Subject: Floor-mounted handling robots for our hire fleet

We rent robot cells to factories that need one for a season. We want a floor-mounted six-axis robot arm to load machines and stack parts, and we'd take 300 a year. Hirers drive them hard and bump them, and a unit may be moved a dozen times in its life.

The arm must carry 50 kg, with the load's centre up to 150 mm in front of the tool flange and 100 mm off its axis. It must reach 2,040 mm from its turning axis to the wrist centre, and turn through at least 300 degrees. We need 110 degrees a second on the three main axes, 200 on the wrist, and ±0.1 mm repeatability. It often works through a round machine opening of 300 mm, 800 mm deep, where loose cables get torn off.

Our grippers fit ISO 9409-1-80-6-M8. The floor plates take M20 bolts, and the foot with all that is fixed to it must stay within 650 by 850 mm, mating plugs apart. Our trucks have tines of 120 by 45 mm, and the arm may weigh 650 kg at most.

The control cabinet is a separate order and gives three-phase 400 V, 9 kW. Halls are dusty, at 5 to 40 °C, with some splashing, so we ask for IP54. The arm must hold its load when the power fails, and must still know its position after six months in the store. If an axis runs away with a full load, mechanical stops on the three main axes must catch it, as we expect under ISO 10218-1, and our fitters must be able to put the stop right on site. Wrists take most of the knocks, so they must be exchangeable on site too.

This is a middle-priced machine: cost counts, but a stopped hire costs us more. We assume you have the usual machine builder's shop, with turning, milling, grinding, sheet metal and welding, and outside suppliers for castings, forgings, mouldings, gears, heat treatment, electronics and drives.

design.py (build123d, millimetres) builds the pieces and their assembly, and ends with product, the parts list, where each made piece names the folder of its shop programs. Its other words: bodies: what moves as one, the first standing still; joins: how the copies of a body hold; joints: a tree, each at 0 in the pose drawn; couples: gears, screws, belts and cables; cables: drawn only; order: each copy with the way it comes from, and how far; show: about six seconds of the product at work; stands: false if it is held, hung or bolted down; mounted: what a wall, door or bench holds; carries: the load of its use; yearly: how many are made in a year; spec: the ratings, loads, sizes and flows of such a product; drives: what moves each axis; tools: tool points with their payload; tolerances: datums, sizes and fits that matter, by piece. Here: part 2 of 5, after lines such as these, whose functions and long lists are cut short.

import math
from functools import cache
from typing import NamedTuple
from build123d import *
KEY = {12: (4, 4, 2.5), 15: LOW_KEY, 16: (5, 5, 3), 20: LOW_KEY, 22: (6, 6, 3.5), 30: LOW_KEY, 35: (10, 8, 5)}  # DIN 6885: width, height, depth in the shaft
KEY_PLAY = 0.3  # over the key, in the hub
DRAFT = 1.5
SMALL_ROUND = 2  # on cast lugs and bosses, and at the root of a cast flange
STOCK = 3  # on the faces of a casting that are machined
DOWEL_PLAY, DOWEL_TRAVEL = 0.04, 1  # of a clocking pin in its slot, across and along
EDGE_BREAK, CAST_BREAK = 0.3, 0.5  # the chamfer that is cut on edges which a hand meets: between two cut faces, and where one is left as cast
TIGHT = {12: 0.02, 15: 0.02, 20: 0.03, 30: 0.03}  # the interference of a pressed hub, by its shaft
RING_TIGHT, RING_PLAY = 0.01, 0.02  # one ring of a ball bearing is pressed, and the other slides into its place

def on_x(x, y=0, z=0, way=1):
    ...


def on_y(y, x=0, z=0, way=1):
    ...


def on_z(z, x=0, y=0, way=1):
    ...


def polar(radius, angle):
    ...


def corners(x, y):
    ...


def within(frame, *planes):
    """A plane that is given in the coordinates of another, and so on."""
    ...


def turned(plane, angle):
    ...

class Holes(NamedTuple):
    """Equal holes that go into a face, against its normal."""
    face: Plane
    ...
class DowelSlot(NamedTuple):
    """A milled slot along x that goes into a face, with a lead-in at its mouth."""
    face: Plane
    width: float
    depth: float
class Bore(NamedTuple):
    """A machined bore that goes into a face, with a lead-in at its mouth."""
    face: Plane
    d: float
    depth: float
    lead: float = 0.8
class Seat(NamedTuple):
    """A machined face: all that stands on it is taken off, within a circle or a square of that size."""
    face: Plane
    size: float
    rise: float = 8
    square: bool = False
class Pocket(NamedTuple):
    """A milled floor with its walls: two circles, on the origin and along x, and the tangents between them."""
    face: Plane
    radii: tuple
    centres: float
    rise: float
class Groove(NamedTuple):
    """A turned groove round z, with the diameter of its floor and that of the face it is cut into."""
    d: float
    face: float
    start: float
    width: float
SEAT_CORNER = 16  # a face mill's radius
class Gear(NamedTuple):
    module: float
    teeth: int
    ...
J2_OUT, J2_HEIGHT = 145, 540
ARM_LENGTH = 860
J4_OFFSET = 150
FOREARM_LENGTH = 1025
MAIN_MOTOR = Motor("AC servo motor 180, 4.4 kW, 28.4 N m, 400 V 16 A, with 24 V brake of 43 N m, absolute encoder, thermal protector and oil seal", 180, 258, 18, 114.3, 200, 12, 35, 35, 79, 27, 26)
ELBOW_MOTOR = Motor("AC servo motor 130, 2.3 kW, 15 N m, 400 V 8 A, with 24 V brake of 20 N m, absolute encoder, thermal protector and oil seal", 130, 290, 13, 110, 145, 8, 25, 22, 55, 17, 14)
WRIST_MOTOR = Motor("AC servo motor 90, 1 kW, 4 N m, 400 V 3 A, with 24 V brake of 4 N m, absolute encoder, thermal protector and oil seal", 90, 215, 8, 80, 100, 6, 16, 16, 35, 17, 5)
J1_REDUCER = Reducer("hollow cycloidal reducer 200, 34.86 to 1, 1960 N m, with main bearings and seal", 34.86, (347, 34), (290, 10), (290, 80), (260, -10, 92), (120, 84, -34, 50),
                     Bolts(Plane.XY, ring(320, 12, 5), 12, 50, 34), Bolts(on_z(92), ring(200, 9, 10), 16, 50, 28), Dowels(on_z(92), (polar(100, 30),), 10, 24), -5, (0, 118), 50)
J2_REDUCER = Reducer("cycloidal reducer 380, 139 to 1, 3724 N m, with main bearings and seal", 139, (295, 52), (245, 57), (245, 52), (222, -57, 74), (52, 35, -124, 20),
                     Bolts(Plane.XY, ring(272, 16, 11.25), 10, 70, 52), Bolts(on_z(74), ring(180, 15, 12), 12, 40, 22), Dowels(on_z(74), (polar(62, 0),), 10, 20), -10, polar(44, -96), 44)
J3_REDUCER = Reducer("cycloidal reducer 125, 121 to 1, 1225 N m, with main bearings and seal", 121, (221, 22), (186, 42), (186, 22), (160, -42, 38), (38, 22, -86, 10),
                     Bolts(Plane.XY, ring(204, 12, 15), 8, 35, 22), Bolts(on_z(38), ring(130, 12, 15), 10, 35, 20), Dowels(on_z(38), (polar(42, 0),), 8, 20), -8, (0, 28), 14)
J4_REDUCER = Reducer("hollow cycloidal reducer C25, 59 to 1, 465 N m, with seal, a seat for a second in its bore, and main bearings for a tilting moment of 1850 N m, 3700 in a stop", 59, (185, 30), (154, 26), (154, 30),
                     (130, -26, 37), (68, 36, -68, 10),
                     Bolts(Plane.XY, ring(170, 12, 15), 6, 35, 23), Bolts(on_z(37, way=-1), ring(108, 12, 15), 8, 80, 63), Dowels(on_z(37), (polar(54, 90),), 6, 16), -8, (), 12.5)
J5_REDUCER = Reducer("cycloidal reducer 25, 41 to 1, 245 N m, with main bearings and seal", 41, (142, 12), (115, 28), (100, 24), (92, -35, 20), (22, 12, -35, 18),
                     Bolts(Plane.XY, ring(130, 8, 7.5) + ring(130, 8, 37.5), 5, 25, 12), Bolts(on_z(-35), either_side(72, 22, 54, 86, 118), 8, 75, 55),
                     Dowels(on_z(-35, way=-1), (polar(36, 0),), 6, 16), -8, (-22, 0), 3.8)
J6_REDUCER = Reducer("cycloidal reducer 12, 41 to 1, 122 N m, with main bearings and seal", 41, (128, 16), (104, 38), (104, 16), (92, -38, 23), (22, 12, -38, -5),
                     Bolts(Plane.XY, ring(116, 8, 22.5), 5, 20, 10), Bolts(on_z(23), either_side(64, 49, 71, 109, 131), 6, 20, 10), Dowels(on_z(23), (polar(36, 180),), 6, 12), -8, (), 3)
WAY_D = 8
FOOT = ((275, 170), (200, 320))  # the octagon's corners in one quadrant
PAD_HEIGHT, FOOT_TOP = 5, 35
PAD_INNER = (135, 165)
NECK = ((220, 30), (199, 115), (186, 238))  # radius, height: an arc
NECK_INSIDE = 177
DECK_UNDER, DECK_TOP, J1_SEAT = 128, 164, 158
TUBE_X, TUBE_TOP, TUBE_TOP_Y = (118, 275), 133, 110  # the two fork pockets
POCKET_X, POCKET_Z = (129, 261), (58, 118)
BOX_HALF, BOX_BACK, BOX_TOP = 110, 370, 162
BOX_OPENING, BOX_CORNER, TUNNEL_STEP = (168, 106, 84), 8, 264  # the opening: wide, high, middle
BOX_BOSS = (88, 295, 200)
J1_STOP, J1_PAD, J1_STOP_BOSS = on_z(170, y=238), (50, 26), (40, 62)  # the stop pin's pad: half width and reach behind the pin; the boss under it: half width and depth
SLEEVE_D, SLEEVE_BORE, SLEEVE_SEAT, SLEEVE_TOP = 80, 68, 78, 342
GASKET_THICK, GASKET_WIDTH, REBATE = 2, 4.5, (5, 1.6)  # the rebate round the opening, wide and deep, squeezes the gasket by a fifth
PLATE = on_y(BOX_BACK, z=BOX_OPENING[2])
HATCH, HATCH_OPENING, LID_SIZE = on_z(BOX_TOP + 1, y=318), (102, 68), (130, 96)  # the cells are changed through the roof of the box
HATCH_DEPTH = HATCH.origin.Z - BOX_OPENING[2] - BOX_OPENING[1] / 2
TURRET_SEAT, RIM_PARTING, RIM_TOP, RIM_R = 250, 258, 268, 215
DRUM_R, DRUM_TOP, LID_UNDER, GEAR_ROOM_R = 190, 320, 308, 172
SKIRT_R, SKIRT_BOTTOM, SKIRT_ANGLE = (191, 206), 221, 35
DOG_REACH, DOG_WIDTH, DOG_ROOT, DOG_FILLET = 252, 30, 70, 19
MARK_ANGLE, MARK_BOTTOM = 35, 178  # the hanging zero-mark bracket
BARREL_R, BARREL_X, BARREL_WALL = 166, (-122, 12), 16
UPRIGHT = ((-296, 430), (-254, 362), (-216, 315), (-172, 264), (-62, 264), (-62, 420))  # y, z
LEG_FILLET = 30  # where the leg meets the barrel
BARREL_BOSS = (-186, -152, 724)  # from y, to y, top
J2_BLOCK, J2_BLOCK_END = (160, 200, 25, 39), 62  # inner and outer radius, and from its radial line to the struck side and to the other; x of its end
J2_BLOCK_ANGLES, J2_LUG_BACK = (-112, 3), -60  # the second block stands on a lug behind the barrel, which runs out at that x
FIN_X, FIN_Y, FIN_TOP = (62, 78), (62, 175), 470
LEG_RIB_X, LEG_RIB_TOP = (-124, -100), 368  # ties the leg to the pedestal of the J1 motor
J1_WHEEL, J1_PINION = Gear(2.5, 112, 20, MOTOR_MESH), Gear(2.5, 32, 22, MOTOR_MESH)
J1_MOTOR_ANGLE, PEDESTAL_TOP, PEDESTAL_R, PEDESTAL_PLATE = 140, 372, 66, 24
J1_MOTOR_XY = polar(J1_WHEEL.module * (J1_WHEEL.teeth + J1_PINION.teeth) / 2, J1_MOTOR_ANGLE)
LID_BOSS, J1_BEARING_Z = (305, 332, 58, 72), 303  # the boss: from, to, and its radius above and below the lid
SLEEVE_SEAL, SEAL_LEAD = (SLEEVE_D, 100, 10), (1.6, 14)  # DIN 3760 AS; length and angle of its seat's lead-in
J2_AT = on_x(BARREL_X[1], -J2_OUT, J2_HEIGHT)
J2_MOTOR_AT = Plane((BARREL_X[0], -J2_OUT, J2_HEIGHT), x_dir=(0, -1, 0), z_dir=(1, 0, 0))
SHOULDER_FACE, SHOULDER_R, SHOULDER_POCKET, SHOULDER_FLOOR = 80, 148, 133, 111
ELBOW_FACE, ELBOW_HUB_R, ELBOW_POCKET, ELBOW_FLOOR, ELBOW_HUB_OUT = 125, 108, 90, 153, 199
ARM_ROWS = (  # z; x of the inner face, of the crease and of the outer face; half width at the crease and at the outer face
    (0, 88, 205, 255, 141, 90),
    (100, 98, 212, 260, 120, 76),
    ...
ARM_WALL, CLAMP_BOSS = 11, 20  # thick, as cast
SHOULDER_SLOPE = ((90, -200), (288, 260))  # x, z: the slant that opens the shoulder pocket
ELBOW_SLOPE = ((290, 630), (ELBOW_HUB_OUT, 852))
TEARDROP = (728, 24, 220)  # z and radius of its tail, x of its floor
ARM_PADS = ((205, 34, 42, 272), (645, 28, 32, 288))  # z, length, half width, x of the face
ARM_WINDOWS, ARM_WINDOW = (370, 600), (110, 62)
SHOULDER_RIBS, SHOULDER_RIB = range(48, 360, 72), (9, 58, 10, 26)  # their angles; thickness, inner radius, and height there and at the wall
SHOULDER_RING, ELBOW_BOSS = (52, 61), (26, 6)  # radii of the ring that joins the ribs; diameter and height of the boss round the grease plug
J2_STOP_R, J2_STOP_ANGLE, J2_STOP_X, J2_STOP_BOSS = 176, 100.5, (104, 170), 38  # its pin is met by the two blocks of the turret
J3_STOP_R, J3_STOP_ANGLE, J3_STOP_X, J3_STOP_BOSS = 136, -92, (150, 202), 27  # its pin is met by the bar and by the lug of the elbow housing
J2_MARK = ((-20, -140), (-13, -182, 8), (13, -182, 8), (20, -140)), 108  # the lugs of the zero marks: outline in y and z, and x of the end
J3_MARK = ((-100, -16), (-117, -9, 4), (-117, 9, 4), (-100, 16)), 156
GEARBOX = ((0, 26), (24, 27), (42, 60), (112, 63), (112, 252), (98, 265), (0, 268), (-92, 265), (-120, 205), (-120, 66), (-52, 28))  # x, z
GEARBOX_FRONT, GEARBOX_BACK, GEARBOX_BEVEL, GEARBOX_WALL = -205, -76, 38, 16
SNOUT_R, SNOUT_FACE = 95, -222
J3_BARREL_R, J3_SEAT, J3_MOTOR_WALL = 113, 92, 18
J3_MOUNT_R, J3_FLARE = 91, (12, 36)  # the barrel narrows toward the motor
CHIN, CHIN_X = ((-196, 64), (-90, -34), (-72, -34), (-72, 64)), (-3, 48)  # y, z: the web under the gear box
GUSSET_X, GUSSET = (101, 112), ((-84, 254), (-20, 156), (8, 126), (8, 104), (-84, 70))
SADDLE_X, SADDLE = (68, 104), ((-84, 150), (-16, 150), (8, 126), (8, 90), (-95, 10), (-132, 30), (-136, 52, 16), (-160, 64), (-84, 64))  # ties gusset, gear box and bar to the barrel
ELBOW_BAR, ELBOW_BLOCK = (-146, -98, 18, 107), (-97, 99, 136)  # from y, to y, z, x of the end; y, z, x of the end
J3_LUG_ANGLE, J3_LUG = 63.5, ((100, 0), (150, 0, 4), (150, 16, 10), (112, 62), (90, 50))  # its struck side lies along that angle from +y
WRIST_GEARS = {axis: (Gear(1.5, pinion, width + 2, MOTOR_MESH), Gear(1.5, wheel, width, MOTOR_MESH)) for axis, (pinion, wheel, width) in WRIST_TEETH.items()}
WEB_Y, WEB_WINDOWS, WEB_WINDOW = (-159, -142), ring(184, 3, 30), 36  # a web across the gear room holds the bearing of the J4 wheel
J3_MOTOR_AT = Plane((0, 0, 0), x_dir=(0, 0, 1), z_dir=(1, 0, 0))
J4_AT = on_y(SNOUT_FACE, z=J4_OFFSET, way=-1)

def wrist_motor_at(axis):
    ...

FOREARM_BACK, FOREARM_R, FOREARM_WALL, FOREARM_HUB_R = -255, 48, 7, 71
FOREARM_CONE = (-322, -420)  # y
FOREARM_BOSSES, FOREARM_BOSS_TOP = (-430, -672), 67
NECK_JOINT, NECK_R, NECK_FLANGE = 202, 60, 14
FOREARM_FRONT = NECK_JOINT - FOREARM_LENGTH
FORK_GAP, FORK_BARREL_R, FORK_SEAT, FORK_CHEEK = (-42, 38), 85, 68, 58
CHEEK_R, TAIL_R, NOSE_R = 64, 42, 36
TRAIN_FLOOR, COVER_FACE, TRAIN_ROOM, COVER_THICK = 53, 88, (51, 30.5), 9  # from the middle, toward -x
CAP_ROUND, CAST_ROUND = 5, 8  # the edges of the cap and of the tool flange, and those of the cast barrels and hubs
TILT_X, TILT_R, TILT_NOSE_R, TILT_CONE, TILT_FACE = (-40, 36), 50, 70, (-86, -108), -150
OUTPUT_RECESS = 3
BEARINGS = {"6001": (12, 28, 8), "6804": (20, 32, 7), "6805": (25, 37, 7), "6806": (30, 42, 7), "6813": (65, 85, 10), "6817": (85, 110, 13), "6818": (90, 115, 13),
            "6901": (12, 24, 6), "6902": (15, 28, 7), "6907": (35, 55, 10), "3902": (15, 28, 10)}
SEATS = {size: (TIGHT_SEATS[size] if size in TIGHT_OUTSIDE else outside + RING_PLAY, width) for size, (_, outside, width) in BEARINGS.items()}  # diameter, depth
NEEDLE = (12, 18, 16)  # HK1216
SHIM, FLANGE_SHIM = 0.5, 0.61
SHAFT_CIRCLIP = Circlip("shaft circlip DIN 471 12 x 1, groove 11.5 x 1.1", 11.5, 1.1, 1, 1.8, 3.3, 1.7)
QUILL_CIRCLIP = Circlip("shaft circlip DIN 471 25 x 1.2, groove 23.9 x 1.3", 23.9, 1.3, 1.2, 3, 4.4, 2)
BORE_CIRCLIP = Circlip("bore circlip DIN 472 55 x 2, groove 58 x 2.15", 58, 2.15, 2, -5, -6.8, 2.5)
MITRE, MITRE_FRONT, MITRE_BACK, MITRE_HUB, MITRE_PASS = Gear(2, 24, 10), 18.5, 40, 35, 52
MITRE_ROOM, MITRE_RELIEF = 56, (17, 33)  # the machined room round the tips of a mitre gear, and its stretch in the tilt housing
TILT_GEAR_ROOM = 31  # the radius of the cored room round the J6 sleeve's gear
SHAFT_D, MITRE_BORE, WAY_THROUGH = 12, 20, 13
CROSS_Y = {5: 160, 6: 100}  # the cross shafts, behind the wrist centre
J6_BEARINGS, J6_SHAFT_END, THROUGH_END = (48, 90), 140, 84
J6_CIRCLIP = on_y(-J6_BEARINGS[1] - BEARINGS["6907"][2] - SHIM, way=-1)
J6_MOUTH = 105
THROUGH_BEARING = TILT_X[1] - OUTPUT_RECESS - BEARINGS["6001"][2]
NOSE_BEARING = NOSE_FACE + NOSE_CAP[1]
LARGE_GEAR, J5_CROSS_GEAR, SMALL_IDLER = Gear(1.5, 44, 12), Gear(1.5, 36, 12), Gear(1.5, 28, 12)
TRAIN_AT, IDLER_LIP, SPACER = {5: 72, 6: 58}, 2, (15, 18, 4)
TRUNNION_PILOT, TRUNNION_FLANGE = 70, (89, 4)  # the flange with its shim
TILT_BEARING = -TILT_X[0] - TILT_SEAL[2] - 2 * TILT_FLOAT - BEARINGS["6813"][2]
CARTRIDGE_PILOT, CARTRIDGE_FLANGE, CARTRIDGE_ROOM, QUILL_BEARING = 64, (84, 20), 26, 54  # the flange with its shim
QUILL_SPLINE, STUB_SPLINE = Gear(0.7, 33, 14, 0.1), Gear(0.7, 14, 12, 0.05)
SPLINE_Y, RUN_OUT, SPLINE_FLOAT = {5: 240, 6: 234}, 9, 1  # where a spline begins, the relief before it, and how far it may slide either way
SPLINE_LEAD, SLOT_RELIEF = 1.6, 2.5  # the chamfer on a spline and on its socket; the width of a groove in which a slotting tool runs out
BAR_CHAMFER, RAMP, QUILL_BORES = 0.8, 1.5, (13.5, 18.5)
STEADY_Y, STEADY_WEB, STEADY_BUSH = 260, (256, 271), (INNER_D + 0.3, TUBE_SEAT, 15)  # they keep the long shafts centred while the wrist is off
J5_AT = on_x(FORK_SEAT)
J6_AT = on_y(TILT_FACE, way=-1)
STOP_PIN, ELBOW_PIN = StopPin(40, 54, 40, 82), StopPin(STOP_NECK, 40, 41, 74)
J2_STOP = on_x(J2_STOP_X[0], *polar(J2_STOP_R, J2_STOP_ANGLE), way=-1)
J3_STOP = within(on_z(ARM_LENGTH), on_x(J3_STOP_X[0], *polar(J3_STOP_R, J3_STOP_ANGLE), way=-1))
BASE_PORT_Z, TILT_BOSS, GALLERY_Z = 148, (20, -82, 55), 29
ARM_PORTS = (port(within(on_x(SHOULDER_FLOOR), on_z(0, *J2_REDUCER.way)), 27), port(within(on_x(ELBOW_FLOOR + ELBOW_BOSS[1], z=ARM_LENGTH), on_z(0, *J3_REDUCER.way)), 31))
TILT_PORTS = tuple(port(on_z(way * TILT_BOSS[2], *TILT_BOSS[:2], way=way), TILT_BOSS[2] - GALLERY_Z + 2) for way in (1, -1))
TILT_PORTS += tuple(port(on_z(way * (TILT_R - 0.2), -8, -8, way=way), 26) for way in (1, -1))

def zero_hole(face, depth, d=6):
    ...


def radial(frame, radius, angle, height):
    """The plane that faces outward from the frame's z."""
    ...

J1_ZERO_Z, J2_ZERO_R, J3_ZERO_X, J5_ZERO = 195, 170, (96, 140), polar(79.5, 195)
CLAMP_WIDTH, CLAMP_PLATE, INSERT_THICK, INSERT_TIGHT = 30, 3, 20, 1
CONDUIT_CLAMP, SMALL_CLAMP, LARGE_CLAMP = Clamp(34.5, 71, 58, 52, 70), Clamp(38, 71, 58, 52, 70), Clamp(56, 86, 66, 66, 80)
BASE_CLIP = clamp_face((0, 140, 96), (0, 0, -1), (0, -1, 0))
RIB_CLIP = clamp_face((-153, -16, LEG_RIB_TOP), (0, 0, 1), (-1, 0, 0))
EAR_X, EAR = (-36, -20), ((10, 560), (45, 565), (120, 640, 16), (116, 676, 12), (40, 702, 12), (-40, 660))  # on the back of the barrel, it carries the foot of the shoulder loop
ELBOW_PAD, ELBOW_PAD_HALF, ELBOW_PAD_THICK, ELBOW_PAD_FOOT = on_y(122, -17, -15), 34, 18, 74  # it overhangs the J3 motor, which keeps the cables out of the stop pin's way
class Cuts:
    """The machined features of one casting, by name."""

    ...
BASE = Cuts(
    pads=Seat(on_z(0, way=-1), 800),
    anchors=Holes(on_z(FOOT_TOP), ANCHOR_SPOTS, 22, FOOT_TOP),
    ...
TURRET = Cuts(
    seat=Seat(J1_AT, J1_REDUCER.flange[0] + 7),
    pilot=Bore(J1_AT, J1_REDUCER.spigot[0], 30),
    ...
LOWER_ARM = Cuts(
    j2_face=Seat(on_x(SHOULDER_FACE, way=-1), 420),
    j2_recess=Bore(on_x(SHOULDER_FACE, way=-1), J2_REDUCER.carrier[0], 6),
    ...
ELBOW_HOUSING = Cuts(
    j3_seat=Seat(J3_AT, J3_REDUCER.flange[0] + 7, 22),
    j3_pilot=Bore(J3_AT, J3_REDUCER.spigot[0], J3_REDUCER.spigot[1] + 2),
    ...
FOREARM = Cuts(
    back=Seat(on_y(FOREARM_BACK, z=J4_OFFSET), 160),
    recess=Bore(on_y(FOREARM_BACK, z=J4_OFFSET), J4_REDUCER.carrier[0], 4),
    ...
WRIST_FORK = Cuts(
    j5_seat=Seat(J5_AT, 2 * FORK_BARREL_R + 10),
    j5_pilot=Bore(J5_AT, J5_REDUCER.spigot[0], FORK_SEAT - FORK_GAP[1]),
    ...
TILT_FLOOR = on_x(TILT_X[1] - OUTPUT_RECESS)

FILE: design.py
TILT_HOUSING = Cuts(
    j5_face=Seat(on_x(TILT_X[1]), 2 * FORK_BARREL_R + 2, 5),
    j5_recess=Bore(on_x(TILT_X[1]), J5_REDUCER.carrier[0], OUTPUT_RECESS, 0.5),
    j5_screws=J5_REDUCER.output_bolts.on(J5_AT).threads,
    j5_dowel=J5_REDUCER.dowel.on(J5_AT).slot,
    through_bearing=Bore(TILT_FLOOR, *SEATS["6001"], 0.4),
    through=Holes(TILT_FLOOR, ((0, 0),), 22, 23),
    way=Holes(TILT_FLOOR, (J5_REDUCER.way,), WAY_D, 10),
    bearing_face=Seat(on_x(TILT_X[0], way=-1), 2 * FORK_BARREL_R + 2, 5),
    bearing=Bore(on_x(TILT_X[0], way=-1), SEATS["6813"][0], -TILT_X[0] - TILT_BEARING, 0.5),
    relief=Bore(on_x(-TILT_BEARING, way=-1), 79, 1, 0),
    j6_seat=Seat(J6_AT, 2 * TILT_NOSE_R + 10),
    j6_pilot=Bore(J6_AT, J6_REDUCER.spigot[0], J6_REDUCER.spigot[1] + 1),
    j6_case=J6_REDUCER.case_bolts.on(J6_AT).threads,
    j6_bearings=Bore(on_y(-J6_MOUTH - 1, way=-1), SEATS["6907"][0], J6_MOUTH + 1 - J6_BEARINGS[0] + SHIM, 0),
    j6_groove=Bore(J6_CIRCLIP.offset(BORE_CIRCLIP.slot), BORE_CIRCLIP.groove, BORE_CIRCLIP.slot, 0),
    j6_way=Bore(on_y(SHIM - J6_BEARINGS[0], way=-1), MITRE_PASS, J6_BEARINGS[0] - SHIM - MITRE_RELIEF[0], 0),
    j6_room=Bore(on_y(-MITRE_RELIEF[1], way=-1), MITRE_ROOM, MITRE_RELIEF[1] - MITRE_RELIEF[0], 0),
    ports=TILT_PORTS,
    galleries=Holes(J6_AT.offset(-J6_REDUCER.spigot[1] - 1), [(TILT_BOSS[0], side * GALLERY_Z) for side in (1, -1)], 6, TILT_BOSS[1] - TILT_FACE - J6_REDUCER.spigot[1] - 1),
    j5_zero=Holes(on_x(TILT_X[1]), (J5_ZERO,), 4, 6, "reamed"),
    j6_zero=zero_hole(radial(J6_AT, TILT_NOSE_R, -90, -12), 8),
)


# ---------------------------------------------------------------- features
UP = (Align.CENTER, Align.CENTER, Align.MIN)


def outline(plane, points, radius=0):
    """A flat face through points of the plane. A third number in a point is the radius of that corner."""
    face = Face(Wire.make_polygon([(*p[:2], 0) for p in points]))
    for point in points:
        if r := (point[2] if len(point) > 2 else radius):
            face = face.fillet_2d(r, [min(face.vertices(), key=lambda v: (v.X - point[0]) ** 2 + (v.Y - point[1]) ** 2)])
    return plane * face


def rectangle(u0, u1, v0, v1):
    return (u0, v0), (u1, v0), (u1, v1), (u0, v1)


def racetrack(plane, r0, r1, centres):
    """Two circles, on the origin and along x, and the tangents between them."""
    angle = math.degrees(math.acos((r0 - r1) / centres))
    (ax, ay), (bx, by) = polar(r0, angle), polar(r1, angle)
    bx += centres
    edges = [Edge.make_three_point_arc((ax, ay), (-r0, 0), (ax, -ay)), Edge.make_line((ax, -ay), (bx, -by)),
             Edge.make_three_point_arc((bx, -by), (centres + r1, 0), (bx, by)), Edge.make_line((bx, by), (ax, ay))]
    return plane * Face(Wire(edges))


def spin(plane, profile, mode=Mode.ADD):
    """Revolves a profile of (radius, height) about the plane's normal."""
    revolve(outline(within(plane, Plane.XZ), profile), Axis(plane.origin, plane.z_dir), mode=mode)


def rod(plane, d, start, end, mode=Mode.ADD):
    with Locations(plane.offset(start)):
        Cylinder(d / 2, end - start, align=UP, mode=mode)


def prism(plane, points, start, end, radius=0, taper=0, mode=Mode.ADD):
    """Extrudes an outline from one height over the plane to another; it narrows on its way by the taper."""
    face = outline(plane.offset(start), points, radius)
    extrude(face, abs(end - start), dir=plane.z_dir * math.copysign(1, end - start), taper=taper, mode=mode)


def lean(height):
    return abs(height) * math.tan(math.radians(DRAFT))


def bore_profile(bore):
    r = bore.d / 2
    mouth = [(r, -bore.lead), (r + bore.lead, 0)] if bore.lead else [(r, 0)]
    return [(0, 0), (0, -bore.depth), (r, -bore.depth), *mouth]


def cutters(cut):
    if isinstance(cut, Seat) and cut.square:
        return [Solid.extrude(outline(cut.face, corners(cut.size / 2, cut.size / 2), SEAT_CORNER), cut.face.z_dir * cut.rise)]
    if isinstance(cut, Seat):
        return [Solid.make_cylinder(cut.size / 2, cut.rise, cut.face)]
    if isinstance(cut, Pocket):
        return [Solid.extrude(racetrack(cut.face, *cut.radii, cut.centres), cut.face.z_dir * cut.rise)]
    if isinstance(cut, DowelSlot):
        throat = slot(cut.face.offset(-EDGE_BREAK), cut.width + DOWEL_TRAVEL, cut.width)
        return [Solid.extrude_taper(throat, cut.face.z_dir * EDGE_BREAK, -45), Solid.extrude(throat, cut.face.z_dir * (EDGE_BREAK - cut.depth))]
    if isinstance(cut, Bore):
        profile, spots = bore_profile(cut), [(0, 0)]
    else:
        point = 0.3 * cut.drill if cut.drilled_to else 0
        pilot = [(0, -cut.drill_depth - point), (cut.drill / 2, -cut.drill_depth), (cut.drill / 2, -cut.depth)] if cut.drill < cut.d else [(0, -cut.depth)]
        profile, spots = [*pilot, (cut.d / 2, -cut.depth), (cut.d / 2, 0.5), (0, 0.5)], cut.spots
    tool = Solid.revolve(outline(Plane.XZ, profile), 360, Axis.Z)
    return [cut.face.location * Pos(x, y) * tool for x, y in spots]


def machine(*features):
    """Cuts seats, then pockets, bores, holes and slots out of the part that is being built."""
    for kind in (Seat, Pocket, Bore, Holes, DowelSlot):
        if tools := [tool for cut in features if isinstance(cut, kind) for tool in cutters(cut)]:
            add(tools, mode=Mode.SUBTRACT)


def blind_bosses(motor, at, depth):
    """Kept out of a grease room, so that the holes of a motor's screws end in metal."""
    for spot in motor.bolts.spots:
        rod(within(at, on_z(0, *spot)), 2.5 * motor.screw, 0, depth, Mode.SUBTRACT)


def round_opening(grow, opening=BOX_OPENING):
    """Width, height and corner radius of an outline round an opening of the connector box."""
    return opening[0] + 2 * grow, opening[1] + 2 * grow, BOX_CORNER + grow


def slot(plane, length, width):
    """An oblong along the plane's x."""
    return racetrack(within(plane, on_z(0, (width - length) / 2)), width / 2, width / 2, length - width)


# ---------------------------------------------------------------- base
def foot_outline():
    (ax, ay), (bx, by) = FOOT
    half = [(bx, -by), (ax, -ay), (ax, ay), (bx, by)]
    return half + [(-x, -y) for x, y in half]


def fork_tube(side):
    (inner, outer), (_, length), rise = TUBE_X, FOOT[0], TUBE_TOP - PAD_HEIGHT
    with BuildPart(mode=Mode.PRIVATE) as tube:
        loft([outline(on_z(PAD_HEIGHT), rectangle(side * inner, side * outer, -length, length)),
              outline(on_z(TUBE_TOP), rectangle(side * (inner + lean(rise)), side * (outer - lean(rise)), -TUBE_TOP_Y, TUBE_TOP_Y))])
        fillet(tube.faces().sort_by(Axis.Z)[-1].edges(), 9)
    return tube.part


@cache
def base_skin():
    (ax, ay), (bx, by) = FOOT
    pad = ((PAD_INNER[0], PAD_INNER[1] + 5), (ax, ay), (bx, by), (PAD_INNER[0], by))
    with BuildPart(mode=Mode.PRIVATE) as skin:
        prism(Plane.XY, foot_outline(), PAD_HEIGHT, FOOT_TOP, taper=DRAFT)
        for sx, sy in corners(1, 1):
            prism(Plane.XY, [(sx * x, sy * y) for x, y in pad], PAD_HEIGHT, -STOCK, taper=2 * DRAFT)
        with BuildSketch(Plane.XZ) as neck:
            with BuildLine():
                ThreePointArc(*NECK)
                Polyline(NECK[2], (0, NECK[2][1]), (0, NECK[0][1]), NECK[0])
            make_face()
        revolve(neck.sketch, Axis.Z)
        add([fork_tube(1), fork_tube(-1)])
        back = BOX_BACK + 1.8 + lean(BOX_TOP - PAD_HEIGHT)
        prism(Plane.XY, rectangle(-BOX_HALF - 2, BOX_HALF + 2, 150, back), PAD_HEIGHT, BOX_TOP, 5, DRAFT)
        for side in (1, -1):
            prism(on_z(0, side * BOX_BOSS[0], BOX_BOSS[1]), corners(18, 21), BOX_TOP - 1, BOX_BOSS[2], 4, DRAFT)
        prism(J1_STOP, rectangle(-J1_PAD[0], J1_PAD[0], -62, J1_PAD[1]), BOX_TOP - 1 - J1_STOP.origin.Z, 0, 12, DRAFT)
        prism(HATCH, corners(LID_SIZE[0] / 2 + 3, LID_SIZE[1] / 2 + 3), -2, STOCK, 9, 45)  # the lid's pad has bevelled sides
        spin(Plane.XY, [(0, DECK_TOP), (NECK_INSIDE - 2.5, DECK_TOP, 6), (NECK_INSIDE, NECK[2][1] + 1), (0, NECK[2][1] + 1)], Mode.SUBTRACT)
    return skin.part


@cache
def base_rooms():
    wide, high, middle = BOX_OPENING
    with BuildPart(mode=Mode.PRIVATE) as rooms:
        spin(Plane.XY, [(0, -10), (204, -10), (204, 35), (181, DECK_UNDER, 10), (0, DECK_UNDER)])
        for side in (1, -1):
            prism(Plane.XZ, rectangle(side * TUBE_X[0], side * 300, POCKET_Z[0] - 12, 140), -300, 300, 6, mode=Mode.SUBTRACT)
        prism(Plane.XZ, rectangle(-wide / 2, wide / 2, middle - high / 2, middle + high / 2), -BOX_BACK - 15, -TUNNEL_STEP, BOX_CORNER)
        prism(Plane.XZ, rectangle(-wide / 2, wide / 2, middle - high / 2, DECK_UNDER - 4), -TUNNEL_STEP - 10, -100, BOX_CORNER)
        half, deep = J1_STOP_BOSS
        prism(J1_STOP, rectangle(-half, half, -half + 5, J1_PAD[1]), -deep, 0, 12, mode=Mode.SUBTRACT)
        prism(BASE_CLIP, corners(LARGE_CLAMP.long / 2 + 2, CLAMP_WIDTH / 2 + 2), 0, -40, 6, mode=Mode.SUBTRACT)
        rod(Plane.XY, SLEEVE_SEAT - 2 * STOCK, DECK_UNDER - 1, DECK_TOP)
        for side in (1, -1):
            prism(Plane.XZ, rectangle(side * POCKET_X[0], side * POCKET_X[1], *POCKET_Z), -190, 190, 4)
    return rooms.part


def make_base():
    with BuildPart() as base:
        add(base_skin())
        add(base_rooms(), mode=Mode.SUBTRACT)
        machine(*BASE)
        prism(HATCH, corners(LID_SIZE[0] / 2 + 2, LID_SIZE[1] / 2 + 2), 0, STOCK, mode=Mode.SUBTRACT)
        prism(HATCH, corners(HATCH_OPENING[0] / 2, HATCH_OPENING[1] / 2), 0, -HATCH_DEPTH, BOX_CORNER, mode=Mode.SUBTRACT)
        for face, opening in ((PLATE, BOX_OPENING), (HATCH, HATCH_OPENING)):
            with BuildSketch(face):
                RectangleRounded(*round_opening(REBATE[0], opening))
            extrude(amount=-REBATE[1], mode=Mode.SUBTRACT)
    return base.part


# ---------------------------------------------------------------- turret
def upright_face(x, inset=0):
    """The barrel and the leg that carries it, across x."""
    r = BARREL_R - inset
    front, back = [(y - J2_OUT, z + J2_HEIGHT) for y, z in (polar(r, 195), polar(r, 315))]
    leg = [(y + inset * (1 if y < -J2_OUT else -1), max(z, DRUM_TOP + 8) if inset else z) for y, z in UPRIGHT if not inset or z > DRUM_TOP]
    if inset:
        leg[2:] = [(-200, DRUM_TOP + 10), (UPRIGHT[-1][0] - inset, DRUM_TOP + 10), (UPRIGHT[-1][0] - inset, 405)]
    knee = 3 if not inset else 2
    edges = [Edge.make_three_point_arc(back, (-J2_OUT, J2_HEIGHT + r), front),
             Edge.make_spline([Vector(p) for p in (front, *leg[:knee + 1])])]
    edges += [Edge.make_line(a, b) for a, b in zip(leg[knee:], [*leg[knee + 1:], back])]
    face = Face(Wire(edges))
    return on_x(x) * face.fillet_2d(LEG_FILLET + inset, [min(face.vertices(), key=lambda v: (Vector(v) - Vector(leg[-1])).length)])


@cache
def turret_skin():
    (x0, x1), (inner, outer), (_, boss, crown, _) = BARREL_X, SKIRT_R, LID_BOSS
    with BuildPart(mode=Mode.PRIVATE) as upright:
        extrude(upright_face(x0 - STOCK), x1 - x0 + 2 * STOCK, dir=(1, 0, 0))
        fillet(upright.edges().filter_by(GeomType.LINE, reverse=True), CAST_ROUND)
    with BuildPart(mode=Mode.PRIVATE) as skin:
        spin(Plane.XY, [(0, TURRET_SEAT - STOCK), (RIM_R - 0.25, TURRET_SEAT - STOCK), (RIM_R, RIM_PARTING), (RIM_R - 0.25, RIM_TOP, 3),
                        (DRUM_R, RIM_TOP, 5), (DRUM_R - 1.5, DRUM_TOP, 7), (crown + 10, DRUM_TOP), (crown - 1, boss + STOCK), (0, boss + STOCK)])
        add(upright.part)
        with BuildSketch(on_z(TURRET_SEAT), mode=Mode.PRIVATE) as skirt:
            Circle(outer)
            Circle(inner, mode=Mode.SUBTRACT)
            Polygon((0, 0), polar(400, -90 - SKIRT_ANGLE), polar(400, -90 + SKIRT_ANGLE), align=None, mode=Mode.INTERSECT)
        extrude(on_z(TURRET_SEAT) * skirt.sketch_local, TURRET_SEAT - SKIRT_BOTTOM, dir=(0, 0, -1), taper=DRAFT)
        dog = [(DOG_ROOT / 2, -inner - 4, 3), (DOG_ROOT / 2, 4 - RIM_R), (DOG_WIDTH / 2, 4 - RIM_R, DOG_FILLET), (DOG_WIDTH / 2, -DOG_REACH, 3)]
        prism(Plane.XY, dog + [(-x, *rest) for x, *rest in dog[::-1]], RIM_PARTING, SKIRT_BOTTOM + 2, taper=DRAFT)
        prism(Plane.XY.rotated((0, 0, MARK_ANGLE)), rectangle(inner + 1, outer + 6, -16, 16), TURRET_SEAT, MARK_BOTTOM, 4, DRAFT)
        prism(Plane.XY, rectangle(x1 - 22, x1 + STOCK, *BARREL_BOSS[:2]), J2_HEIGHT + 155, BARREL_BOSS[2], 3)
        r0, r1, struck, far = J2_BLOCK
        prism(turned(J2_AT, J2_BLOCK_ANGLES[0]), rectangle(r0, r1, -struck, far), -20, J2_BLOCK_END - x1, 4)
        lug = [(r0 - 8, J2_LUG_BACK), (r1, -10, 20), (r1, J2_BLOCK_END, 4), (r0, J2_BLOCK_END, 4), (r0, x1), (r0 - 8, x1)]
        prism(within(turned(J2_AT.offset(-x1), J2_BLOCK_ANGLES[1]), Plane.XZ), lug, -struck, far)
        (y0, y1), rise = FIN_Y, FIN_TOP - DRUM_TOP
        fin = [(y0, DRUM_TOP - 8), (y1, DRUM_TOP - 8), (y1, DRUM_TOP + 0.62 * rise, 95), (y0 + 34, FIN_TOP, 20), (y0, FIN_TOP, 8)]
        prism(on_x(0), fin, *FIN_X)
        leg, foot = UPRIGHT[-1][0], DRUM_TOP - 8
        rib = [(leg - 8, foot), (62, foot), (62, LEG_RIB_TOP), (leg + 13, LEG_RIB_TOP, 14), (leg, LEG_RIB_TOP + 45), (leg - 8, LEG_RIB_TOP + 45)]
        prism(on_x(0), rib, *LEG_RIB_X)
        prism(RIB_CLIP, rectangle(-SMALL_CLAMP.long / 2 - 1, SMALL_CLAMP.long / 2 + 1, -35, CLAMP_WIDTH / 2 + 1), -18, 0, 5)
        prism(on_x(0), EAR, *EAR_X)
        pedestal = on_z(0, *J1_MOTOR_XY)
        spin(pedestal, [(0, RIM_PARTING), (PEDESTAL_R - 14, RIM_PARTING), (PEDESTAL_R, RIM_TOP + 8), (PEDESTAL_R, PEDESTAL_TOP - 34),
                        (PEDESTAL_R + 12, PEDESTAL_TOP - 20), (0, PEDESTAL_TOP - 20)])
        half = MAIN_MOTOR.side / 2 - 2
        prism(pedestal, corners(half, half), PEDESTAL_TOP - PEDESTAL_PLATE, PEDESTAL_TOP + STOCK, 20)
    return skin.part

@cache
def turret_rooms():
    x0, x1 = BARREL_X
    with BuildPart(mode=Mode.PRIVATE) as rooms:
        pilot, seal, (under, _, _, boss), roof = J1_REDUCER.spigot[0] / 2 - STOCK, SLEEVE_SEAL[1] / 2 - STOCK, LID_BOSS, LID_UNDER + 1
        seat, floor = BEARINGS["6818"][1] / 2 - STOCK, under + TURRET.bearing.depth - STOCK
        spin(Plane.XY, [(0, 230), (pilot, 230), (pilot, 279), (GEAR_ROOM_R, 280, 6), (GEAR_ROOM_R, roof, 6), (boss + 4, roof), (boss, under), (seat, under), (seat, floor),
                        (seal, floor), (seal, 345), (0, 345)])
        mouth, room = MAIN_MOTOR.pilot / 2 - STOCK, J1_PINION.tip / 2 + 7
        spin(on_z(0, *J1_MOTOR_XY), [(0, 279), (room, 279, 3), (room, 345), (mouth, 355), (mouth, 390), (0, 390)])
        extrude(upright_face(x0 + 22, BARREL_WALL), x1 - x0 - 52, dir=(1, 0, 0))
        rod(J2_AT, J2_REDUCER.spigot[0] - 2 * STOCK, -40, 20)
        rod(J2_MOTOR_AT, 2 * mouth, -20, 30)
        blind_bosses(MAIN_MOTOR, J2_MOTOR_AT, 31)
    return rooms.part


def make_turret():
    with BuildPart() as turret:
        add(turret_skin())
        add(turret_rooms(), mode=Mode.SUBTRACT)
        machine(*TURRET)
        (length, angle), r = SEAL_LEAD, SLEEVE_SEAL[1] / 2
        spin(TURRET.seal_face.face, [(0, 0), (0, -length), (r, -length), (r + length * math.tan(math.radians(angle)), 0)], Mode.SUBTRACT)
    return turret.part


# ---------------------------------------------------------------- lower arm
def arm_section(z, inner, crease, outer, half, flat, wall=0):
    """A box with bevelled outer corners; the inner and outer faces lean from the parting on y = 0."""
    inner, crease, outer, half, flat = inner + wall, crease - wall / 2, outer - wall, half - wall, flat - wall / 2
    side = [(inner + 1.3 * lean(half), half, 14 - wall / 2), (crease, half, 7), (outer - 1.3 * lean(flat), flat, 7)]
    return outline(on_z(z), [(inner, 0), *[(x, -y, r) for x, y, r in side], (outer, 0), *side[::-1]])


def slant(line, shift=0):
    """All that lies outside a line of (x, z), leaning from the parting."""
    sections = [outline(Plane.XZ.offset(y), [*[(x + shift - 1.3 * lean(y), z) for x, z in line], (400, line[-1][1]), (400, line[0][1])]) for y in (-200, 0, 200)]
    return Solid.make_loft([face.outer_wire() for face in sections], ruled=True)


def drawn_both_ways(points, half, radius=0):
    for way in (1, -1):
        prism(Plane.XZ, points, 0, way * half, radius, 2 * DRAFT)


def rounded_lug(face, length):
    """Stands along x on a face; the edges of its far end are rounded."""
    lug = Solid.extrude(face, (length, 0, 0))
    return lug.fillet(SMALL_ROUND, lug.faces().sort_by(Axis.X)[-1 if length > 0 else 0].edges())


def stop_bosses():
    """Each runs from its pin's seat to the nearest hub."""
    stops = ((0, J2_STOP_R, J2_STOP_ANGLE, J2_STOP_X, J2_STOP_BOSS, 110), (ARM_LENGTH, J3_STOP_R, J3_STOP_ANGLE, J3_STOP_X, J3_STOP_BOSS, 95))
    return [rounded_lug(racetrack(within(turned(on_x(end, z=z), angle), on_z(0, root)), boss + 8, boss, r - root), start - end) for z, r, angle, (start, end), boss, root in stops]


def clamp_bosses():
    """Bevelled, so that facing them leaves no square edge."""
    bosses = [Solid.extrude(racetrack(pad.face.offset(STOCK), *pad.radii, pad.centres), pad.face.z_dir * -CLAMP_BOSS) for pad in LOWER_ARM.clip_pads]
    return [boss.chamfer(STOCK + 1, None, boss.faces().sort_by(Axis.X)[0].edges()) for boss in bosses]


@cache
def arm_skin():
    with BuildPart(mode=Mode.PRIVATE) as skin:
        loft([arm_section(*row) for row in ARM_ROWS])
        spin(on_x(0), [(0, SHOULDER_FACE - STOCK), (SHOULDER_R, SHOULDER_FACE - STOCK, CAST_ROUND), (SHOULDER_R, 212), (0, 212)])
        spin(on_x(0, z=ARM_LENGTH), [(0, ELBOW_FACE - STOCK), (ELBOW_HUB_R, ELBOW_FACE - STOCK, CAST_ROUND), (ELBOW_HUB_R, 214), (0, 214)])
        add([slant(SHOULDER_SLOPE), slant((*ELBOW_SLOPE, (ELBOW_HUB_OUT, 1000)))], mode=Mode.SUBTRACT)
        for z, length, half, x in ARM_PADS:
            drawn_both_ways(rectangle(x - 16, x + 1, z - length / 2, z + length / 2), half, 4)
        add(stop_bosses())
        for face, z, (points, end) in ((SHOULDER_FACE, 0, J2_MARK), (ELBOW_FACE, ARM_LENGTH, J3_MARK)):
            add(rounded_lug(outline(on_x(face - STOCK, z=z), points), end - face + STOCK))
        add(clamp_bosses())
    return skin.part


def teardrop(x, grow=0):
    tail, radius, _ = TEARDROP
    return racetrack(Plane((x, 0, ARM_LENGTH), x_dir=(0, 0, -1), z_dir=(1, 0, 0)), ELBOW_POCKET - 2 + grow, radius + grow, ARM_LENGTH - tail)


@cache
def arm_hollow():
    with BuildPart(mode=Mode.PRIVATE) as hollow:
        loft([arm_section(*row, ARM_WALL) for row in ARM_ROWS[1:-1]])
        rod(on_x(0), 2 * (SHOULDER_POCKET + ARM_WALL), 0, 300, Mode.SUBTRACT)
        rod(on_x(0, z=ARM_LENGTH), 2 * (ELBOW_POCKET + ARM_WALL + 2), 0, 300, Mode.SUBTRACT)
        extrude(teardrop(TEARDROP[2] - ARM_WALL, ARM_WALL), 100, dir=(1, 0, 0), mode=Mode.SUBTRACT)
        add([slant(SHOULDER_SLOPE, -ARM_WALL - 1), slant(ELBOW_SLOPE, -ARM_WALL - 1)], mode=Mode.SUBTRACT)
        add(stop_bosses() + clamp_bosses(), mode=Mode.SUBTRACT)
        for z in ARM_WINDOWS:
            extrude(slot(Plane((95, 0, z), x_dir=(0, 0, 1), z_dir=(1, 0, 0)), *ARM_WINDOW), 95, dir=(1, 0, 0))
    return hollow.part


@cache
def arm_pockets():
    with BuildPart(mode=Mode.PRIVATE) as pockets:
        spin(on_x(0), [(0, SHOULDER_FLOOR), (SHOULDER_POCKET - 2, SHOULDER_FLOOR, 14), (SHOULDER_POCKET + 1, 250), (0, 250)])
        spin(on_x(0, z=ARM_LENGTH), [(0, ELBOW_FLOOR), (ELBOW_POCKET - 1, ELBOW_FLOOR, 8), (ELBOW_POCKET + 1, 285), (0, 285)])
        extrude(teardrop(TEARDROP[2]), 65, dir=(1, 0, 0))
        thick, inner, low, high = SHOULDER_RIB
        for angle in SHOULDER_RIBS:
            rib = [(inner - low, -1), (inner, low, 6), (SHOULDER_POCKET - 28, low, 20), (SHOULDER_POCKET + 2, high), (SHOULDER_POCKET + 2, -1)]
            prism(within(turned(on_x(SHOULDER_FLOOR), angle), Plane.XZ), rib, -thick / 2, thick / 2, mode=Mode.SUBTRACT)
        spin(on_x(SHOULDER_FLOOR), [(SHOULDER_RING[0], -1), (SHOULDER_RING[0], low - 2, 3), (SHOULDER_RING[1], low - 2, 3), (SHOULDER_RING[1], -1)], Mode.SUBTRACT)
        spin(ARM_PORTS[1].face, [(0, 0), (ELBOW_BOSS[0] / 2, 0, 3), (ELBOW_BOSS[0] / 2, -ELBOW_BOSS[1] - 1), (0, -ELBOW_BOSS[1] - 1)], Mode.SUBTRACT)
        for face, pin in ((J2_STOP, STOP_PIN), (J3_STOP, ELBOW_PIN)):  # their seats are cored, which thins their bosses
            rod(face, pin.d - 2 * STOCK, STOCK - pin.seat, STOCK)
    return pockets.part


def make_lower_arm():
    with BuildPart() as arm:
        add(arm_skin())
        add(arm_pockets(), mode=Mode.SUBTRACT)
        add(arm_hollow(), mode=Mode.SUBTRACT)
        machine(*LOWER_ARM)
    return arm.part


# ---------------------------------------------------------------- elbow housing
def drawn_along_x(points, start, end, radius=0):
    for x in (start, end):
        prism(on_x(0), points, 0, x, radius, DRAFT)


@cache
def elbow_skin():
    top, back = GEARBOX[6][1], GEARBOX_BACK + STOCK + lean(120)
    side = ((GEARBOX_FRONT, 0), (back, 0), (back, top + 20), (GEARBOX_FRONT + GEARBOX_BEVEL + 20, top + 20), (GEARBOX_FRONT, top - GEARBOX_BEVEL, 12))
    with BuildPart(mode=Mode.PRIVATE) as skin:
        drawn_along_x(side, -130, 130)
        prism(Plane.XZ, [(x, z, 8 if x else 0) for x, z in GEARBOX], 50, 230, mode=Mode.INTERSECT)
        spin(J4_AT, [(0, -48), (SNOUT_R, -48), (SNOUT_R, STOCK), (0, STOCK)])
        spin(on_x(0), [(0, -STOCK), (J3_MOUNT_R, -STOCK), (J3_MOUNT_R, J3_FLARE[0], 8), (J3_BARREL_R, J3_FLARE[1], 5), (J3_BARREL_R, J3_SEAT + STOCK), (0, J3_SEAT + STOCK)])
        prism(on_x(0), CHIN, *CHIN_X, 6)
        prism(on_x(0), GUSSET, *GUSSET_X, 5)
        prism(on_x(0), SADDLE, *SADDLE_X)
        y0, y1, z, end = ELBOW_BAR
        prism(on_x(0), rectangle(y0, y1, z - 18, z + 18), 0, end, 6, DRAFT)
        prism(turned(on_x(0), J3_LUG_ANGLE), J3_LUG, SADDLE_X[0], end)
        y, z, end = ELBOW_BLOCK
        prism(on_x(0, y, z), corners(16, 16), GUSSET_X[1] - 2, end, 6, DRAFT)
        x, y, z = ELBOW_PAD.origin
        heel, tip, under = x + ELBOW_PAD_HALF, x - ELBOW_PAD_HALF, y - ELBOW_PAD_THICK
        bracket = ((0, ELBOW_PAD_FOOT), (heel, ELBOW_PAD_FOOT), (heel, y + STOCK, 4), (tip, y + STOCK, 4), (tip, under, 4), (0, under, 6))
        prism(on_z(z), bracket, -ELBOW_PAD_HALF, ELBOW_PAD_HALF)
    return skin.part


@cache
def elbow_rooms():
    front, back, top = GEARBOX_FRONT + GEARBOX_WALL - 1, GEARBOX_BACK - GEARBOX_WALL, GEARBOX[6][1]
    across = ((14, 84), (100, 84), (100, 253), (-84, 253), (-108, 202), (-108, 73), (-49, 40), (14, 40))
    side = ((front, 0), (back, 0), (back, top), (GEARBOX_FRONT + GEARBOX_BEVEL + 20, top), (front, top - GEARBOX_BEVEL - 5))
    with BuildPart(mode=Mode.PRIVATE) as rooms:
        prism(Plane.XZ, across, 50, 230, 8)
        prism(on_x(0), side, -130, 130, 5, mode=Mode.INTERSECT)
        rod(on_x(0), 2 * J3_BARREL_R - 12, -10, 130, Mode.SUBTRACT)
        with BuildSketch(ELBOW_HOUSING.j4_bearing.face):
            Circle(top)
            Circle(BEARINGS["6817"][1] / 2 - STOCK, mode=Mode.SUBTRACT)
            with Locations(*WEB_WINDOWS):
                Circle(WEB_WINDOW / 2, mode=Mode.SUBTRACT)
        extrude(amount=-ELBOW_HOUSING.j4_bearing.depth, mode=Mode.SUBTRACT)
        rod(J4_AT, J4_REDUCER.spigot[0] - 2 * STOCK, -50, 15)
        for axis in WRIST_GEARS:
            rod(wrist_motor_at(axis), WRIST_MOTOR.pilot - 2 * STOCK, -15, 20)
        mouth, room = ELBOW_MOTOR.pilot / 2 - STOCK, J3_REDUCER.spigot[0] / 2 - STOCK
        spin(on_x(0), [(0, -15), (mouth, -15), (mouth, J3_MOTOR_WALL), (room - 14, J3_MOTOR_WALL, 6), (room, J3_MOTOR_WALL + 15, 6), (room, J3_SEAT + 30), (0, J3_SEAT + 30)])
        blind_bosses(ELBOW_MOTOR, J3_MOTOR_AT, 23)
    return rooms.part


def make_elbow_housing():
    with BuildPart() as housing:
        add(elbow_skin())
        add(elbow_rooms(), mode=Mode.SUBTRACT)
        machine(*ELBOW_HOUSING)
    return housing.part


# ---------------------------------------------------------------- forearm
FOREARM_AXIS = on_y(0, z=J4_OFFSET)


@cache
def forearm_skin():
    back, flange, nose = FOREARM_BACK + STOCK, FOREARM_FRONT + NECK_FLANGE, FOREARM_FRONT - STOCK
    with BuildPart(mode=Mode.PRIVATE) as skin:
        spin(FOREARM_AXIS, [(0, back), (FOREARM_HUB_R, back), (FOREARM_HUB_R, FOREARM_CONE[0], 4), (FOREARM_HUB_R - 6, FOREARM_CONE[0] - 5, 6),
                            (FOREARM_R, FOREARM_CONE[1], 200), (FOREARM_R, flange + 1.5, SMALL_ROUND), (NECK_R, flange + 1), (NECK_R, nose), (0, nose)])
        for y in FOREARM_BOSSES:
            spin(on_z(J4_OFFSET, y=y), [(0, 40), (15, 40), (12, FOREARM_BOSS_TOP, 2), (0, FOREARM_BOSS_TOP)])
    return skin.part


@cache
def forearm_rooms():
    inside, neck, steady = FOREARM_R - FOREARM_WALL, CARTRIDGE_FLANGE[0] / 2 - 4, BEARINGS["6806"][1] / 2 - STOCK
    front, back = (y - FOREARM_LENGTH for y in STEADY_WEB)
    with BuildPart(mode=Mode.PRIVATE) as rooms:
        spin(FOREARM_AXIS, [(0, FOREARM_BACK + 15), (44, FOREARM_BACK + 15), (44, FOREARM_BACK - 28), (FOREARM_HUB_R - 11, FOREARM_BACK - 44, 8),
                            (FOREARM_HUB_R - 11, FOREARM_CONE[0] + 6, 8), (inside, FOREARM_CONE[1], 200), (inside, back, 6), (steady, back), (steady, front),
                            (neck, front, 6), (neck, FOREARM_FRONT - 25), (0, FOREARM_FRONT - 25)])
    return rooms.part


def make_forearm():
    flange = FOREARM_FRONT + NECK_FLANGE
    with BuildPart() as forearm:
        add(forearm_skin())
        add(forearm_rooms(), mode=Mode.SUBTRACT)
        spin(FOREARM_AXIS, rectangle(FOREARM_R + 0.5, 70, flange, flange + 4), Mode.SUBTRACT)  # seat of the screws' heads
        machine(*FOREARM)
    return forearm.part


# ---------------------------------------------------------------- wrist fork and tilt housing
@cache
def fork_skin():
    (left, right), tail = FORK_GAP, CROSS_Y[5]
    depth = COVER_FACE + STOCK + left
    with BuildPart(mode=Mode.PRIVATE) as skin:
        spin(on_x(0), [(0, right), (FORK_BARREL_R, right, 2), (FORK_BARREL_R - 0.5, FORK_SEAT + STOCK, CAST_ROUND), (0, FORK_SEAT + STOCK)])
        extrude(racetrack(on_x(right), CHEEK_R, TAIL_R - 3, 150), FORK_CHEEK - right, dir=(1, 0, 0), taper=8)
        extrude(racetrack(on_x(left), CHEEK_R + lean(depth), TAIL_R + lean(depth), tail), depth, dir=(-1, 0, 0), taper=DRAFT)
        extrude(racetrack(on_x(left - 1, CROSS_Y[6]), NOSE_R, NOSE_R + 0.5, tail - CROSS_Y[6]), right - left + 2, dir=(1, 0, 0))
        spin(on_y(0), [(0, 125), (NOSE_R - 3, 125), (NECK_R - 7, NECK_JOINT - 26, 20), (NECK_R, NECK_JOINT - 20, 3), (NECK_R, NECK_JOINT + STOCK), (0, NECK_JOINT + STOCK)])
    return skin.part


@cache
def fork_rooms():
    with BuildPart(mode=Mode.PRIVATE) as rooms:
        extrude(racetrack(on_x(-TRAIN_FLOOR - STOCK), *[r - STOCK for r in TRAIN_ROOM], CROSS_Y[5]), 50, dir=(-1, 0, 0))
        rod(on_x(0), J5_REDUCER.spigot[0] - 2 * STOCK, FORK_GAP[1] - 5, FORK_SEAT + 15)
        rod(on_x(0), TRUNNION_PILOT - 2 * STOCK, -TRAIN_FLOOR - 5, FORK_GAP[0] + 5)
        neck = MITRE_ROOM / 2 - STOCK - 0.5
        spin(on_y(0), [(0, NOSE_BEARING + 10), (neck, NOSE_BEARING + 10, 6), (neck, NECK_JOINT + 15), (0, NECK_JOINT + 15)])
        for y in CROSS_Y.values():
            rod(on_x(0, y), MITRE_PASS - 2 * STOCK, -TRAIN_FLOOR - 5, -15)
    return rooms.part


def make_wrist_fork():
    with BuildPart() as fork:
        add(fork_skin())
        add(fork_rooms(), mode=Mode.SUBTRACT)
        machine(*WRIST_FORK)
    return fork.part


@cache
def tilt_skin():
    (left, right), (start, end) = TILT_X, TILT_CONE
    with BuildPart(mode=Mode.PRIVATE) as body:
        extrude(racetrack(Plane((left - 2, 0, 0), x_dir=(0, -1, 0), z_dir=(1, 0, 0)), TILT_R, TILT_R - 2, -start - 6), right - left + 4, dir=(1, 0, 0))
    with BuildPart(mode=Mode.PRIVATE) as skin:
        add(body.part)
        spin(on_y(0), [(0, start), (right - 2, start), (TILT_NOSE_R, end, 5), (TILT_NOSE_R, TILT_FACE - STOCK, CAST_ROUND), (0, TILT_FACE - STOCK)])
        for way in (1, -1):
            spin(on_z(0, *TILT_BOSS[:2], way=way), [(0, 40), (12, 40), (10, TILT_BOSS[2], 1.5), (0, TILT_BOSS[2])])
    return skin.part


@cache
def tilt_rooms():
    gears, tunnel, seat, front = TILT_GEAR_ROOM, 25, MITRE_PASS / 2 - STOCK, J6_REDUCER.spigot[0] / 2 - STOCK
    with BuildPart(mode=Mode.PRIVATE) as rooms:
        spin(on_x(0), [(0, 12), (gears - 3, 12, 6), (gears, -12), (gears, TILT_X[0] - 15), (0, TILT_X[0] - 15)])
        spin(on_y(0), [(0, -9), (tunnel, -9, 8), (tunnel, -26), (seat, -31), (seat, -J6_MOUTH), (front - 12, -J6_MOUTH),
                       (front, -111), (front, TILT_FACE - 15), (0, TILT_FACE - 15)])
    return rooms.part


def make_tilt_housing():
    with BuildPart() as housing:
        add(tilt_skin())
        add(tilt_rooms(), mode=Mode.SUBTRACT)
        machine(*TILT_HOUSING)
    return housing.part


# ---------------------------------------------------------------- turned pieces
def eased(profile, size=0.5):
    """The profile of (radius, height) with its outside corners chamfered, but for those that have a radius."""
    count = len(profile)
    area = sum(a[0] * b[1] - b[0] * a[1] for a, b in zip(profile, [*profile[1:], profile[0]]))
    points = []
    for k, point in enumerate(profile):
        here = Vector(point[:2])
        back, on = (Vector(profile[n % count][:2]) - here for n in (k - 1, k + 1))
        if point[0] and len(point) == 2 and on.cross(back).Z * area > 0 and abs(back.dot(on)) < 1e-6:
            cut = min(size, 0.4 * back.length, 0.4 * on.length)
            points += [(round(p.X, 3), round(p.Y, 3)) for p in (here + back.normalized() * cut, here + on.normalized() * cut)]
        else:
            points.append(point)
    return points


def stepped(start, *steps, bore=0):
    """The profile of a shaft: each step is a diameter and the height at which it ends."""
    points = [(bore / 2, start)]
    for d, end in steps:
        points += [(d / 2, points[-1][1]), (d / 2, end)]
    return points + [(bore / 2, points[-1][1])]


def pressed(shaft):
    return shaft - TIGHT[shaft]


def keyway(shaft, start, end, mode=Mode.SUBTRACT):
    """The slot in a hub, toward +x."""
    width, height, depth = KEY[shaft]
    prism(Plane.XY, rectangle(0, key_top(shaft) + KEY_PLAY, -width / 2, width / 2), start, end, mode=mode)


def key_top(shaft):
    _, height, depth = KEY[shaft]
    return shaft / 2 - depth + height


def hollow(start, outside, inside):
    """The profile of a ring, from the steps of its outside and of its bore."""
    return stepped(start, *outside)[1:-1] + stepped(start, *inside)[-2:0:-1]


def ramped(profile, *steps):
    """The profile with a ramp in place of each of those low steps, which are given by the diameter and the height of their inner corner."""
    return [(r, z + RAMP * ((2 * r, z) in steps)) for r, z in profile]


def coned(profile, *corners):
    """The profile without those corners, each a diameter and a height, so that a cone takes the place of a step."""
    return [(r, z) for r, z in profile if (2 * r, z) not in corners]


def led_in(profile, d, end, length=SPLINE_LEAD, drop=SPLINE_LEAD):
    """The profile with a lead-in on that diameter, at its far end."""
    k = profile.index((d / 2, end))
    return [*profile[:k], (d / 2, end - length), (d / 2 - drop, end), *profile[k + 1:]]


class Keyseat(NamedTuple):
    """A seat for a DIN 6885 A key, toward +x of a shaft along z."""
    shaft: int
    middle: float
    length: float

    @property
    def floor(self):
        return Plane((self.shaft / 2 - KEY[self.shaft][2], 0, self.middle), x_dir=(0, 0, 1), z_dir=(1, 0, 0))

    def cut(self):
        extrude(slot(self.floor, self.length, KEY[self.shaft][0]), self.shaft / 2, dir=(1, 0, 0), mode=Mode.SUBTRACT)


class Shaft(NamedTuple):
    """A turned shaft along z. Its spline, if it has one, takes up its far end."""
    profile: list
    seats: tuple
    grooves: tuple = ()
    spline: Gear = None

    @property
    def spline_at(self):
        return max(z for _, z in self.profile) - self.spline.width

    @property
    def blank(self):
        return led_in(self.profile, self.spline.tip, max(z for _, z in self.profile)) if self.spline else self.profile


LONG_KEY, SHORT_KEY = 16, 10
MITRE_KEY = Keyseat(MITRE_BORE, (MITRE_FRONT + MITRE_BACK) / 2, LONG_KEY)
TRAIN_END = {axis: at + LARGE_GEAR.width for axis, at in TRAIN_AT.items()}
IDLER_JOURNAL, COVER_JOURNAL = BEARINGS["3902"][0] - RING_PLAY, (SHAFT_D, COVER_FACE + BEARINGS["6901"][2])
TRUNNION_END = TRAIN_FLOOR + TRUNNION_FLANGE[1]
SLEEVE_BEARING = TRUNNION_END - BEARINGS["6804"][2]
J6_SHOULDER = -TILT_FACE + J6_REDUCER.drive[2]
QUILL_SEAT, NEEDLE_AT = NEEDLE[1] - 2 * RING_TIGHT, 46
QUILL_RING = QUILL_BEARING + BEARINGS["6805"][2]
STUB_BEARING = NOSE_BEARING - CROSS_Y[6]
STUB_RINGS = STUB_BEARING, STUB_BEARING + BEARINGS["6901"][2]


def train_key(axis, shaft=MITRE_BORE):
    return Keyseat(shaft, (TRAIN_AT[axis] + TRAIN_END[axis]) / 2, SHORT_KEY)


def run_out(spline, start):
    return Groove(round(spline.tip - 4.5 * spline.module - 0.3, 1), spline.tip, start - RUN_OUT, RUN_OUT)


def shaft_table():
    mitre, (near, far), (journal, _, width) = (MITRE_BORE, MITRE_BACK), J6_BEARINGS, BEARINGS["6907"]
    quill, stub = (SPLINE_Y[axis] - CROSS_Y[axis] for axis in (5, 6))
    quill_end, needle_end, quill_journal, slot_width = quill + QUILL_SPLINE.width, NEEDLE_AT + NEEDLE[2], BEARINGS["6805"][0], SHAFT_CIRCLIP.slot
    return {
        "J5 cross shaft": Shaft(stepped(MITRE_FRONT, mitre, (26, TRAIN_AT[5]), (MITRE_BORE, TRAIN_END[5]), (15, COVER_FACE), COVER_JOURNAL), (MITRE_KEY, train_key(5))),
        "J6 cross shaft": Shaft(stepped(MITRE_FRONT, mitre, (26, TRUNNION_END), (MITRE_BORE, TRAIN_AT[5] + IDLER_LIP), (BEARINGS["3902"][0], COVER_FACE), COVER_JOURNAL), (MITRE_KEY, train_key(6))),
        "J6 sleeve": Shaft(hollow(MITRE_FRONT, [mitre, (23.5, SLEEVE_BEARING), (MITRE_BORE, TRAIN_END[6])], [(WAY_THROUGH, TRAIN_END[6])]), (MITRE_KEY, train_key(6))),
        "J6 input shaft": Shaft(stepped(MITRE_FRONT, mitre, (30, near), (journal, near + width), (40, far), (journal, far + width), (20, J6_SHOULDER), (SHAFT_D, J6_SHAFT_END)),
                                (MITRE_KEY, Keyseat(SHAFT_D, J6_SHAFT_END - 14, LONG_KEY))),
        "J5 through shaft": Shaft(stepped(-THROUGH_END, (SHAFT_D, -THROUGH_BEARING), (16, 5 - THROUGH_BEARING), COVER_JOURNAL),
                                  (Keyseat(SHAFT_D, 14 - THROUGH_END, LONG_KEY), train_key(5, SHAFT_D)), (SHAFT_CIRCLIP.seat(SHAFT_D, TRAIN_AT[5] - slot_width),)),
        "J5 quill": Shaft(ramped(hollow(MITRE_FRONT, [mitre, (28, QUILL_BEARING), (quill_journal, quill - RUN_OUT - RAMP), (QUILL_SPLINE.tip, quill_end)],
                                        [(QUILL_BORES[0], NEEDLE_AT), (QUILL_SEAT, needle_end), (QUILL_BORES[1], quill_end)]),
                                 (QUILL_SPLINE.tip, quill - RUN_OUT - RAMP), (QUILL_BORES[1], needle_end)),
                          (MITRE_KEY,), (QUILL_CIRCLIP.seat(quill_journal, QUILL_RING), run_out(QUILL_SPLINE, quill)), QUILL_SPLINE),
        "J6 stub": Shaft(ramped(stepped(STUB_BEARING - 3, (SHAFT_D, MITRE_BACK + SHIM), (16, MITRE_BACK + 10), (SHAFT_D, stub - RUN_OUT - RAMP), (STUB_SPLINE.tip, stub + STUB_SPLINE.width)),
                                (STUB_SPLINE.tip, stub - RUN_OUT - RAMP)),
                         (MITRE_KEY._replace(shaft=SHAFT_D),),
                         (SHAFT_CIRCLIP.seat(SHAFT_D, STUB_RINGS[0] - slot_width), SHAFT_CIRCLIP.seat(SHAFT_D, STUB_RINGS[1]), run_out(STUB_SPLINE, stub)), STUB_SPLINE),
    }


SHAFTS = shaft_table()


def cut_grooves(grooves):
    for groove in grooves:
        beyond = groove.face + math.copysign(0.5, groove.face - groove.d)
        spin(Plane.XY, rectangle(groove.d / 2, beyond / 2, groove.start, groove.start + groove.width), Mode.SUBTRACT)


def make_shaft(name):
    shaft = SHAFTS[name]
    with BuildPart() as part:
        spin(Plane.XY, eased(shaft.blank))
        cut_grooves(shaft.grooves)
        for seat in shaft.seats:
            seat.cut()
        if shaft.spline:
            cut_teeth(shaft.spline, shaft.spline_at)
    return part.part


class LongShaft(NamedTuple):
    """Drawn stock along z from its back end, with ground journals, and a broached socket for a spline in its front end."""
    d: float
    bore: float
    length: float
    journal: float
    journals: tuple  # each from and to
    seat: Keyseat
    spline: Gear
    hole: Bore  # in which the socket is broached

    @property
    def socket_depth(self):
        return self.spline.width + 2 * SPLINE_FLOAT

    @property
    def relief(self):
        return Groove(round(self.spline.tip + self.spline.module, 1), self.hole.d, self.length - self.socket_depth - SLOT_RELIEF, SLOT_RELIEF)
